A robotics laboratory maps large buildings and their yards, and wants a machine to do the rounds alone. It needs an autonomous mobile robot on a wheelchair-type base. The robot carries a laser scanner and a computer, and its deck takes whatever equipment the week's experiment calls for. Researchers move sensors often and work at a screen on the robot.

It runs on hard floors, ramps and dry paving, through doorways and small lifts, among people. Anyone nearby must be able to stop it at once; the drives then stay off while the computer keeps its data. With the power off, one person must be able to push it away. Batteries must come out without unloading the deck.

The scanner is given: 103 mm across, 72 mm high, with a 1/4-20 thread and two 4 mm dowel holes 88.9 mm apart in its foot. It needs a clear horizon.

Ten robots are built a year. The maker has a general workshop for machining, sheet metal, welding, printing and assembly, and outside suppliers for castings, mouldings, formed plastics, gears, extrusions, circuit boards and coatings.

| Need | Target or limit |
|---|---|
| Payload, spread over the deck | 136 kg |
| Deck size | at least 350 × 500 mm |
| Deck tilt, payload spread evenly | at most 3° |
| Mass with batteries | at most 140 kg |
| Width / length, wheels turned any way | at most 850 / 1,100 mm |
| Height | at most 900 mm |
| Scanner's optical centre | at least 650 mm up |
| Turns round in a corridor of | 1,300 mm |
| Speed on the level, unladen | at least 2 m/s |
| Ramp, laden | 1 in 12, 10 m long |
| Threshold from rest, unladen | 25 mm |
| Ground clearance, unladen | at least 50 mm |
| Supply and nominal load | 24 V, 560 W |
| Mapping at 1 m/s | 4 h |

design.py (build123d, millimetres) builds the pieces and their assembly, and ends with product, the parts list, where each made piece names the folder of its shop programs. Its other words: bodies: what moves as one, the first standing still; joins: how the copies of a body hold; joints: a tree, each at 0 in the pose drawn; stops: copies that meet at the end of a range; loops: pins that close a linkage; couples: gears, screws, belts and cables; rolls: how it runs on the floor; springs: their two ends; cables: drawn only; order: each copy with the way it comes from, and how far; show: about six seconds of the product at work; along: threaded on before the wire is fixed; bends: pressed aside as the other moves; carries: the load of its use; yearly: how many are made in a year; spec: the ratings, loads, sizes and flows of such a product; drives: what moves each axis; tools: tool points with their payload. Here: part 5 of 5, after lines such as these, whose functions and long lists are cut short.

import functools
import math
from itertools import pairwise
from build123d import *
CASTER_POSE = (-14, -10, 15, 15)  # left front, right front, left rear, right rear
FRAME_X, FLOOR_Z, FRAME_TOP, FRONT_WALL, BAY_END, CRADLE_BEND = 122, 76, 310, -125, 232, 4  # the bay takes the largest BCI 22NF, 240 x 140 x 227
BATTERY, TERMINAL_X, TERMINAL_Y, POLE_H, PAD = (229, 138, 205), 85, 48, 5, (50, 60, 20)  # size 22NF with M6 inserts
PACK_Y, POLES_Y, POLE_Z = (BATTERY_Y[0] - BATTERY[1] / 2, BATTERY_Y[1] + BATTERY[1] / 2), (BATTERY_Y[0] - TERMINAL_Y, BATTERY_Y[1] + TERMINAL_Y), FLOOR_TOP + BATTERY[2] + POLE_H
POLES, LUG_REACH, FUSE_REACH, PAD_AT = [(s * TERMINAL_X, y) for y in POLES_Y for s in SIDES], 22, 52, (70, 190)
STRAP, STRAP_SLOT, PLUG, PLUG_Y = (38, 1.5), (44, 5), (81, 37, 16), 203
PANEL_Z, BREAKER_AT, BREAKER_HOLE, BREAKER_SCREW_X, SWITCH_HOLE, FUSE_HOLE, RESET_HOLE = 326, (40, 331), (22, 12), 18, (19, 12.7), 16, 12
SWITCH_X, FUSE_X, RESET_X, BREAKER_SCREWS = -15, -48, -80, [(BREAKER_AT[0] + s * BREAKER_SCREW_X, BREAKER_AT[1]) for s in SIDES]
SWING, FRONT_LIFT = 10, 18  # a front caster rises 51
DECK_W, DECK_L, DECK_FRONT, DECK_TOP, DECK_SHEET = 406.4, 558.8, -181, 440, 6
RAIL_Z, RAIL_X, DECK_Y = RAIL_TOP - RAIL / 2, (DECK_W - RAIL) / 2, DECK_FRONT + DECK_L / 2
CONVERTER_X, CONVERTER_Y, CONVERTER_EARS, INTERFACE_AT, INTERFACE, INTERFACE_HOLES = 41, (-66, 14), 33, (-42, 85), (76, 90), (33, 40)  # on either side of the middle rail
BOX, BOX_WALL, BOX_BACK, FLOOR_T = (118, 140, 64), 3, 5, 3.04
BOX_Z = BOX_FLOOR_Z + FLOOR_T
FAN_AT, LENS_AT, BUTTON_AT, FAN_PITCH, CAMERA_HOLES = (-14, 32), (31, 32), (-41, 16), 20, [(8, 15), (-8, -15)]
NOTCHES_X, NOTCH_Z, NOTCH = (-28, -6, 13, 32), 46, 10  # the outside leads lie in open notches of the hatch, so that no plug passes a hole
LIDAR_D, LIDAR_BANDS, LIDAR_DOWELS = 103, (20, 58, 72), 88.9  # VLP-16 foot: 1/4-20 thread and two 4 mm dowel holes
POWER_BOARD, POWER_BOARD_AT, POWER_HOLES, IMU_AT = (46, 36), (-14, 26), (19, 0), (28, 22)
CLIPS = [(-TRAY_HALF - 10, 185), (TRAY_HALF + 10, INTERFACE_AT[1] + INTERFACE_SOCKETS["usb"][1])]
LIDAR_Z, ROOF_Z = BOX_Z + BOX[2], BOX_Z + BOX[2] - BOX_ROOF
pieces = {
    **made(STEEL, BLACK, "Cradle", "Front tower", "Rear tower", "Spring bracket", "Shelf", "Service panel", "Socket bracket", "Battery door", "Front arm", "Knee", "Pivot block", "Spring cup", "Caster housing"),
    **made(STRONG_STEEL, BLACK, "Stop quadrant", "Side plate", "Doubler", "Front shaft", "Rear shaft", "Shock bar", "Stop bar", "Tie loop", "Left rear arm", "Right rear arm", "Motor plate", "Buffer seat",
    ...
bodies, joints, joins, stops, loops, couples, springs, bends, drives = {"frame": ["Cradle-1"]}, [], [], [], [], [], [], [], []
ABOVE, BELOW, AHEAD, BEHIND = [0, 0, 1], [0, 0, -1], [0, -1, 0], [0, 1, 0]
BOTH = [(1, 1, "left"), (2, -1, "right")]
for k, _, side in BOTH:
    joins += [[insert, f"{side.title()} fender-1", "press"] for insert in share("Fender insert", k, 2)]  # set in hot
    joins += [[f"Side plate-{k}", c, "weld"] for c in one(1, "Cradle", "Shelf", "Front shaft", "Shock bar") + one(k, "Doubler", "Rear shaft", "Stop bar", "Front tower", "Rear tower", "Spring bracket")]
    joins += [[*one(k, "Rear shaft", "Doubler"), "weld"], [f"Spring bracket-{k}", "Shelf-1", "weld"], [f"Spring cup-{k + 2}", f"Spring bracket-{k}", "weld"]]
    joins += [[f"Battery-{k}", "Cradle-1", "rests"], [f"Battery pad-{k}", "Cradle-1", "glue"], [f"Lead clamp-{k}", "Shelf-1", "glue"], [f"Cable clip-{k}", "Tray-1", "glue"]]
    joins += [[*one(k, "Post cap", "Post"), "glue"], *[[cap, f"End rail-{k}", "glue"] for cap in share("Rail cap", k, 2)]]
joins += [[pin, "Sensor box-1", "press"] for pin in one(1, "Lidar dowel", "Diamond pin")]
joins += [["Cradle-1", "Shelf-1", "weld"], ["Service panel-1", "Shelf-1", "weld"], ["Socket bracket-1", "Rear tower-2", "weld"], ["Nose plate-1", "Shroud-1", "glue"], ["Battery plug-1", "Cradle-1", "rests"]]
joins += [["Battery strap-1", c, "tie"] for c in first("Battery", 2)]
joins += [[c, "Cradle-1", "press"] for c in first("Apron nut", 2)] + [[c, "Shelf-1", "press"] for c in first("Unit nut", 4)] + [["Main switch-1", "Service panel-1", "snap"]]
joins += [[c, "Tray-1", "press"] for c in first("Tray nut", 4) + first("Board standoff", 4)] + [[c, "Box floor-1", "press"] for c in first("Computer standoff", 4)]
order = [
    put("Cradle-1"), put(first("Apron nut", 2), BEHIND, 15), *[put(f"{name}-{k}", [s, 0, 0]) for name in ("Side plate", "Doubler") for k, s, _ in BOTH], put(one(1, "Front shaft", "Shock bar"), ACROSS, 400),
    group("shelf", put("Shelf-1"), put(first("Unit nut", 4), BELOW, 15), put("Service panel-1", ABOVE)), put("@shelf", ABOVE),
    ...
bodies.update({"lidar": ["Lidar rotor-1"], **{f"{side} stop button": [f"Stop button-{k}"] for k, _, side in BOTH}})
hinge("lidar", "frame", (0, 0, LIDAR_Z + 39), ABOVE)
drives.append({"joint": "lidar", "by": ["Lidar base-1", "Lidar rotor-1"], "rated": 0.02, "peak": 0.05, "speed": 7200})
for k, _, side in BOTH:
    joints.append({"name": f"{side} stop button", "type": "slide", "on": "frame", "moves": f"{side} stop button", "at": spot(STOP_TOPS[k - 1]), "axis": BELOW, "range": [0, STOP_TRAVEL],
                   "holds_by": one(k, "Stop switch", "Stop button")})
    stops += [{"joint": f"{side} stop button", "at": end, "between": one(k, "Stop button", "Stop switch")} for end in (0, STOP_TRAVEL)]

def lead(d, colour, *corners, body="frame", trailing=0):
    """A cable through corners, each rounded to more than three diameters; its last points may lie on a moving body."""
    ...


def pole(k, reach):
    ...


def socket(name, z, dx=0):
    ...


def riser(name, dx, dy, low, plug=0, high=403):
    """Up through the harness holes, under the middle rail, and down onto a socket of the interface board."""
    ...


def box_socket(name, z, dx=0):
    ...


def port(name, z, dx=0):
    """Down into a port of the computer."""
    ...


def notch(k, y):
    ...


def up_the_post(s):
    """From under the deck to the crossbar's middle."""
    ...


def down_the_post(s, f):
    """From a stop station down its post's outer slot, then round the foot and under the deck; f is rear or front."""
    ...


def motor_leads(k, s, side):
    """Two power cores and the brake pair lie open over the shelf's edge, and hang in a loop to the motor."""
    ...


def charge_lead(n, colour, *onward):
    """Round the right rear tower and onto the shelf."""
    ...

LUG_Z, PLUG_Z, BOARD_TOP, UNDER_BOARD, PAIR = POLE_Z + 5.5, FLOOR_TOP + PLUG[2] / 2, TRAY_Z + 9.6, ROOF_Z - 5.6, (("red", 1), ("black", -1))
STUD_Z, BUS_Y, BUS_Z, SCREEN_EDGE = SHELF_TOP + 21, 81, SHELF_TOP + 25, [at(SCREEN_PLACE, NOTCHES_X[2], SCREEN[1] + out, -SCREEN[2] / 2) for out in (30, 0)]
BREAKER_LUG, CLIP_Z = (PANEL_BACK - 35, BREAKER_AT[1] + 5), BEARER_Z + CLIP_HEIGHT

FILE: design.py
# Rails. 24 V drive: two 12 V 55 Ah batteries in series through a 125 A fuse, then the battery plug, the 80 A breaker, which is the isolator too, the contactor and the controller, on 16 mm2 leads, 110 A at the peak.
#   24 V logic, 3 A: from behind the breaker through the 15 A fuse, the main switch and a self-resetting 4 A fuse on the interface board. 19 V, 5 A: computer converter, for the computer.
#   12 V, 5 A: sensor converter, for lidar and fan. 5 V: the computer's ports, for camera, inertial unit and screen; a regulator on the interface board, for its controller.
# Each motor (55 A at the peak, which the controller folds back to 20 A after 15 s): a 120 A channel, on two 6 mm2 silicone cores. Each brake (0.3 A): a brake output, on a pair of its own.
#   A microswitch under each release lever lies in series with its brake's coil. The controller watches both brake circuits and won't drive while one is open.
#   There are no encoders: the controller reads speed from back EMF.
# Stop chain: 24 V logic, both stop buttons' first contacts in series, the reset button with the contactor's auxiliary contact across it, the coil, and a transistor on the interface board. So the drives stay off after a stop,
#   or when commands cease, until reset is pressed. The board reads the chain behind the stop buttons and behind the auxiliary contact, which shows a stop and a welded contactor.
#   Either button's second contact opens the controller's enable input, which cuts the bridges and lets the brakes fall in whatever the contactor does. A 220 ohm resistor across the contactor precharges the controller.
# The interface board gives the controller speed and turn on its joystick input, and talks to the computer on its own USB lead. The lidar's Ethernet goes through the power board to a port of its own.
# Charging, 8 A: plus behind the 15 A fuse, minus and inhibit at the controller's charger port. The charger's plug ties inhibit to minus, and the controller then won't drive.
# Bolted lugs and keyed plugs at the leads' ends are not drawn, and a lead of several cores, wired by signal and not pin for pin, is one cable
cables = [
    lead(7, "red", pole(0, LUG_REACH), pole(2, -FUSE_REACH)),
    lead(7, "red", pole(3, LUG_REACH), pole(3, PLUG_Y + 8 - POLES_Y[1]), (-TERMINAL_X, PLUG_Y + 8, PLUG_Z), (-PLUG[0] / 2, PLUG_Y + 8, PLUG_Z)),
    lead(7, "black", pole(1, LUG_REACH), pole(1, 45), (-105, 20, LUG_Z), (-105, PLUG_Y - 8, LUG_Z), (-105, PLUG_Y - 8, PLUG_Z), (-PLUG[0] / 2, PLUG_Y - 8, PLUG_Z)),
    lead(7, "red", (PLUG[0] / 2, PLUG_Y + 8, PLUG_Z), (86, PLUG_Y + 8, PLUG_Z), (94, BREAKER_LUG[0], 270), (94, *BREAKER_LUG), (BREAKER_AT[0] + 30, *BREAKER_LUG)),
    lead(7, "black", (PLUG[0] / 2, PLUG_Y - 8, PLUG_Z), (103, PLUG_Y - 8, PLUG_Z), (103, 207, 270), (103, 207, 337), (103, -25, STUD_Z), (54, -25, STUD_Z)),
    lead(7, "red", (BREAKER_AT[0] - 30, *BREAKER_LUG), (-78, BREAKER_LUG[0], STUD_Z), (-78, 144, STUD_Z)),
    lead(7, "red", (-78, 92, STUD_Z), (-78, -25, STUD_Z), (-54, -25, STUD_Z)),
    *[core for both in BOTH for core in motor_leads(*both)],
    lead(3, "red", (13, BREAKER_LUG[0], BREAKER_AT[1]), (13, BREAKER_LUG[0], 318), (FUSE_X, 188, PANEL_Z), (FUSE_X, BAY_END - 30, PANEL_Z)),
    lead(3, "red", (FUSE_X + FUSE_HOLE / 2, 204, PANEL_Z), (SWITCH_X - 3, 204, PANEL_Z), (SWITCH_X - 3, BAY_END - 17.1, PANEL_Z)),
    lead(3, "red", (SWITCH_X + 3, BAY_END - 17.1, PANEL_Z), (SWITCH_X + 3, 200, PANEL_Z + 1), *riser("battery", -2, 6, PANEL_Z + 1, -2.5)),
    lead(3, "black", (54, -34, 323), (68, -34, 323), (68, 20, 326), (68, 150, 326), *riser("battery", 4, 1, 326, 2.5)),
    lead(4, "grey", (12, BUS_Y, BUS_Z), (12, 140, BUS_Z), *riser("bus", 7, -6, BUS_Z)),
    lead(4, "grey", (-61, 118, 320), (-6, 118, 320), *riser("contactor", -6, -5, 320, high=399)),
    lead(5, "black", *down_the_post(1, -1), (150, -62, 386), (110, -62, 372), (-110, -62, 372), (-150, -62, 386), *down_the_post(-1, -1)[::-1]),
    lead(5, "black", *down_the_post(-1, 1), (-185, 62, 386), (-197, 322, 386), (-200, 334, 266), (-196, 286, 266), (-196, 250, 292), (-196, 190, 292), (-150, 190, 319), (-112, 190, 327), (-112, 118, 328), (-95, 118, 328)),
    lead(3, "grey", (RESET_X, BAY_END - 16, PANEL_Z), (RESET_X, 200, PANEL_Z), (-90, 170, 324), (-90, 138, 324)),
    lead(3, "grey", (-61, 108, BUS_Z), (-24, 108, BUS_Z), (-24, BUS_Y, BUS_Z)),
    charge_lead(2, "red", (-100, 206, 321), (FUSE_X - 7, 206, 322)),
    charge_lead(1, "white", (-100, 194, 319), (-50, 166, 319), (-11, 152, 326), (-11, 110, BUS_Z), (-11, BUS_Y, BUS_Z)),
    charge_lead(0, "black", (-100, 190, 315), (-50, 161, 315), (-15, 148, 324), (-15, 110, BUS_Z), (-15, BUS_Y, BUS_Z)),
    lead(4, "grey", socket("sensor converter", BOARD_TOP), socket("sensor converter", 405), (-8, 30, 398), (CONVERTER_X - 27, 30, 398)),
    lead(4, "grey", socket("computer converter", BOARD_TOP), socket("computer converter", 405), (-55, -50, 398), (CONVERTER_X - 27, -50, 398)),
    lead(6, "black", socket("mast", BOARD_TOP), socket("mast", 414), (-66, CLIPS[0][1], CLIP_Z), (-202, CLIPS[0][1], CLIP_Z), (-200, 150, 394), (-198, 110, 402), (-160, 60, 394),
         *up_the_post(-1), (-22, 66, 602), (-16, 70, 644), (-6, 118, 662), notch(1, 118), notch(1, 42)),
    lead(4, "black", socket("usb", CLIP_Z), (122, CLIPS[1][1], CLIP_Z), *up_the_post(1), (32, 66, 602), (32, 68, 646), (32, 104, 662), notch(3, 104), notch(3, 64), *port("drives", BOX_Z + NOTCH_Z)),
    lead(5, "grey", (0, LIDAR_D / 2 + 6, LIDAR_Z + 10), (0, 80, LIDAR_Z + 10), (NOTCHES_X[0], 112, LIDAR_Z + 10), notch(0, 112), notch(0, 42)),
    lead(4, "black", *port("screen", BOX_Z + NOTCH_Z)[::-1], notch(2, 110), (NOTCHES_X[2], 116, 668), *SCREEN_EDGE),
    lead(3, "red", box_socket("computer", UNDER_BOARD), box_socket("computer", 703), *port("power", 703)),
    lead(3, "grey", box_socket("data", UNDER_BOARD), box_socket("data", 703), *port("lidar", 703)),
    lead(3, "grey", (*IMU_AT, ROOF_Z - 11), (*IMU_AT, 698), *port("inertial", 703)),
    lead(3, "grey", (LENS_AT[0], BOX_WALL + 18 - BOX[1] / 2, BOX_Z + LENS_AT[1]), (LENS_AT[0], -30, BOX_Z + LENS_AT[1]), *port("camera", 704)),
    *[lead(1.4, colour, (FAN_AT[0] + 5 + dx, BOX_WALL + 10 - BOX[1] / 2, 706.5), (FAN_AT[0] + 5 + dx, -20, 706.5), box_socket("fan", 704, 2 * dx), box_socket("fan", UNDER_BOARD, 2 * dx)) for colour, dx in PAIR],
    *[lead(1.4, colour, (x, 16 - BOX[1] / 2, z), (x, -44, z), (x, -30, 700), *port("button", 700, dx)) for colour, dx in PAIR for x, z in [(BUTTON_AT[0] + dx, BOX_Z + BUTTON_AT[1])]],
]


def swivels(turn):
    return {f"{name} swivel": turn - pose for name, pose in zip(("left front", "right front", "left rear", "right rear"), CASTER_POSE)}


def front_arms(left, right):
    return {"left front arm": -FRONT_LIFT * left, "right front arm": -FRONT_LIFT * right}


SHOW = [({"roll": 250, **swivels(0)}, 1), ({"roll": 480, **front_arms(1, 0)}, 0.8), ({"roll": 700, **front_arms(0, 1)}, 0.8), ({"roll": 900, **front_arms(0, 0)}, 0.8),
        ({"roll": 1000}, 0.6), ({"roll": 800, **swivels(180)}, 1), ({"roll": 450}, 1)]

product = {
    "name": "Autonomous exploration robot on a wheelchair base", "yearly": 10,
    "pieces": pieces, "bodies": bodies, "joins": joins, "joints": joints, "stops": stops, "loops": loops, "couples": couples, "springs": springs, "bends": bends, "drives": drives, "cables": cables, "order": order,
    "rolls": {"along": AHEAD, "wheels": [[f"{side} wheel", f"Drive tyre-{k}"] for k, _, side in BOTH]
              + [[f"{side} {end} caster", f"Caster tyre-{k + n}"] for end, n in (("front", 0), ("rear", 2)) for k, _, side in BOTH]},
    "tools": [{"on": "Deck sheet-1", "at": [0, DECK_Y, DECK_TOP], "payload_kg": 136}],
    "carries": [{"on": ["Deck sheet-1"], "newtons": 1335}],
    "show": [{"move": {**move, "lidar": 540 * k}, "seconds": seconds, "steady": True} for k, (move, seconds) in enumerate(SHOW, 1)],
    "spec": {"grams": 124000, "size": [610, 880, 799], "volts": 24, "watts": 560},
}
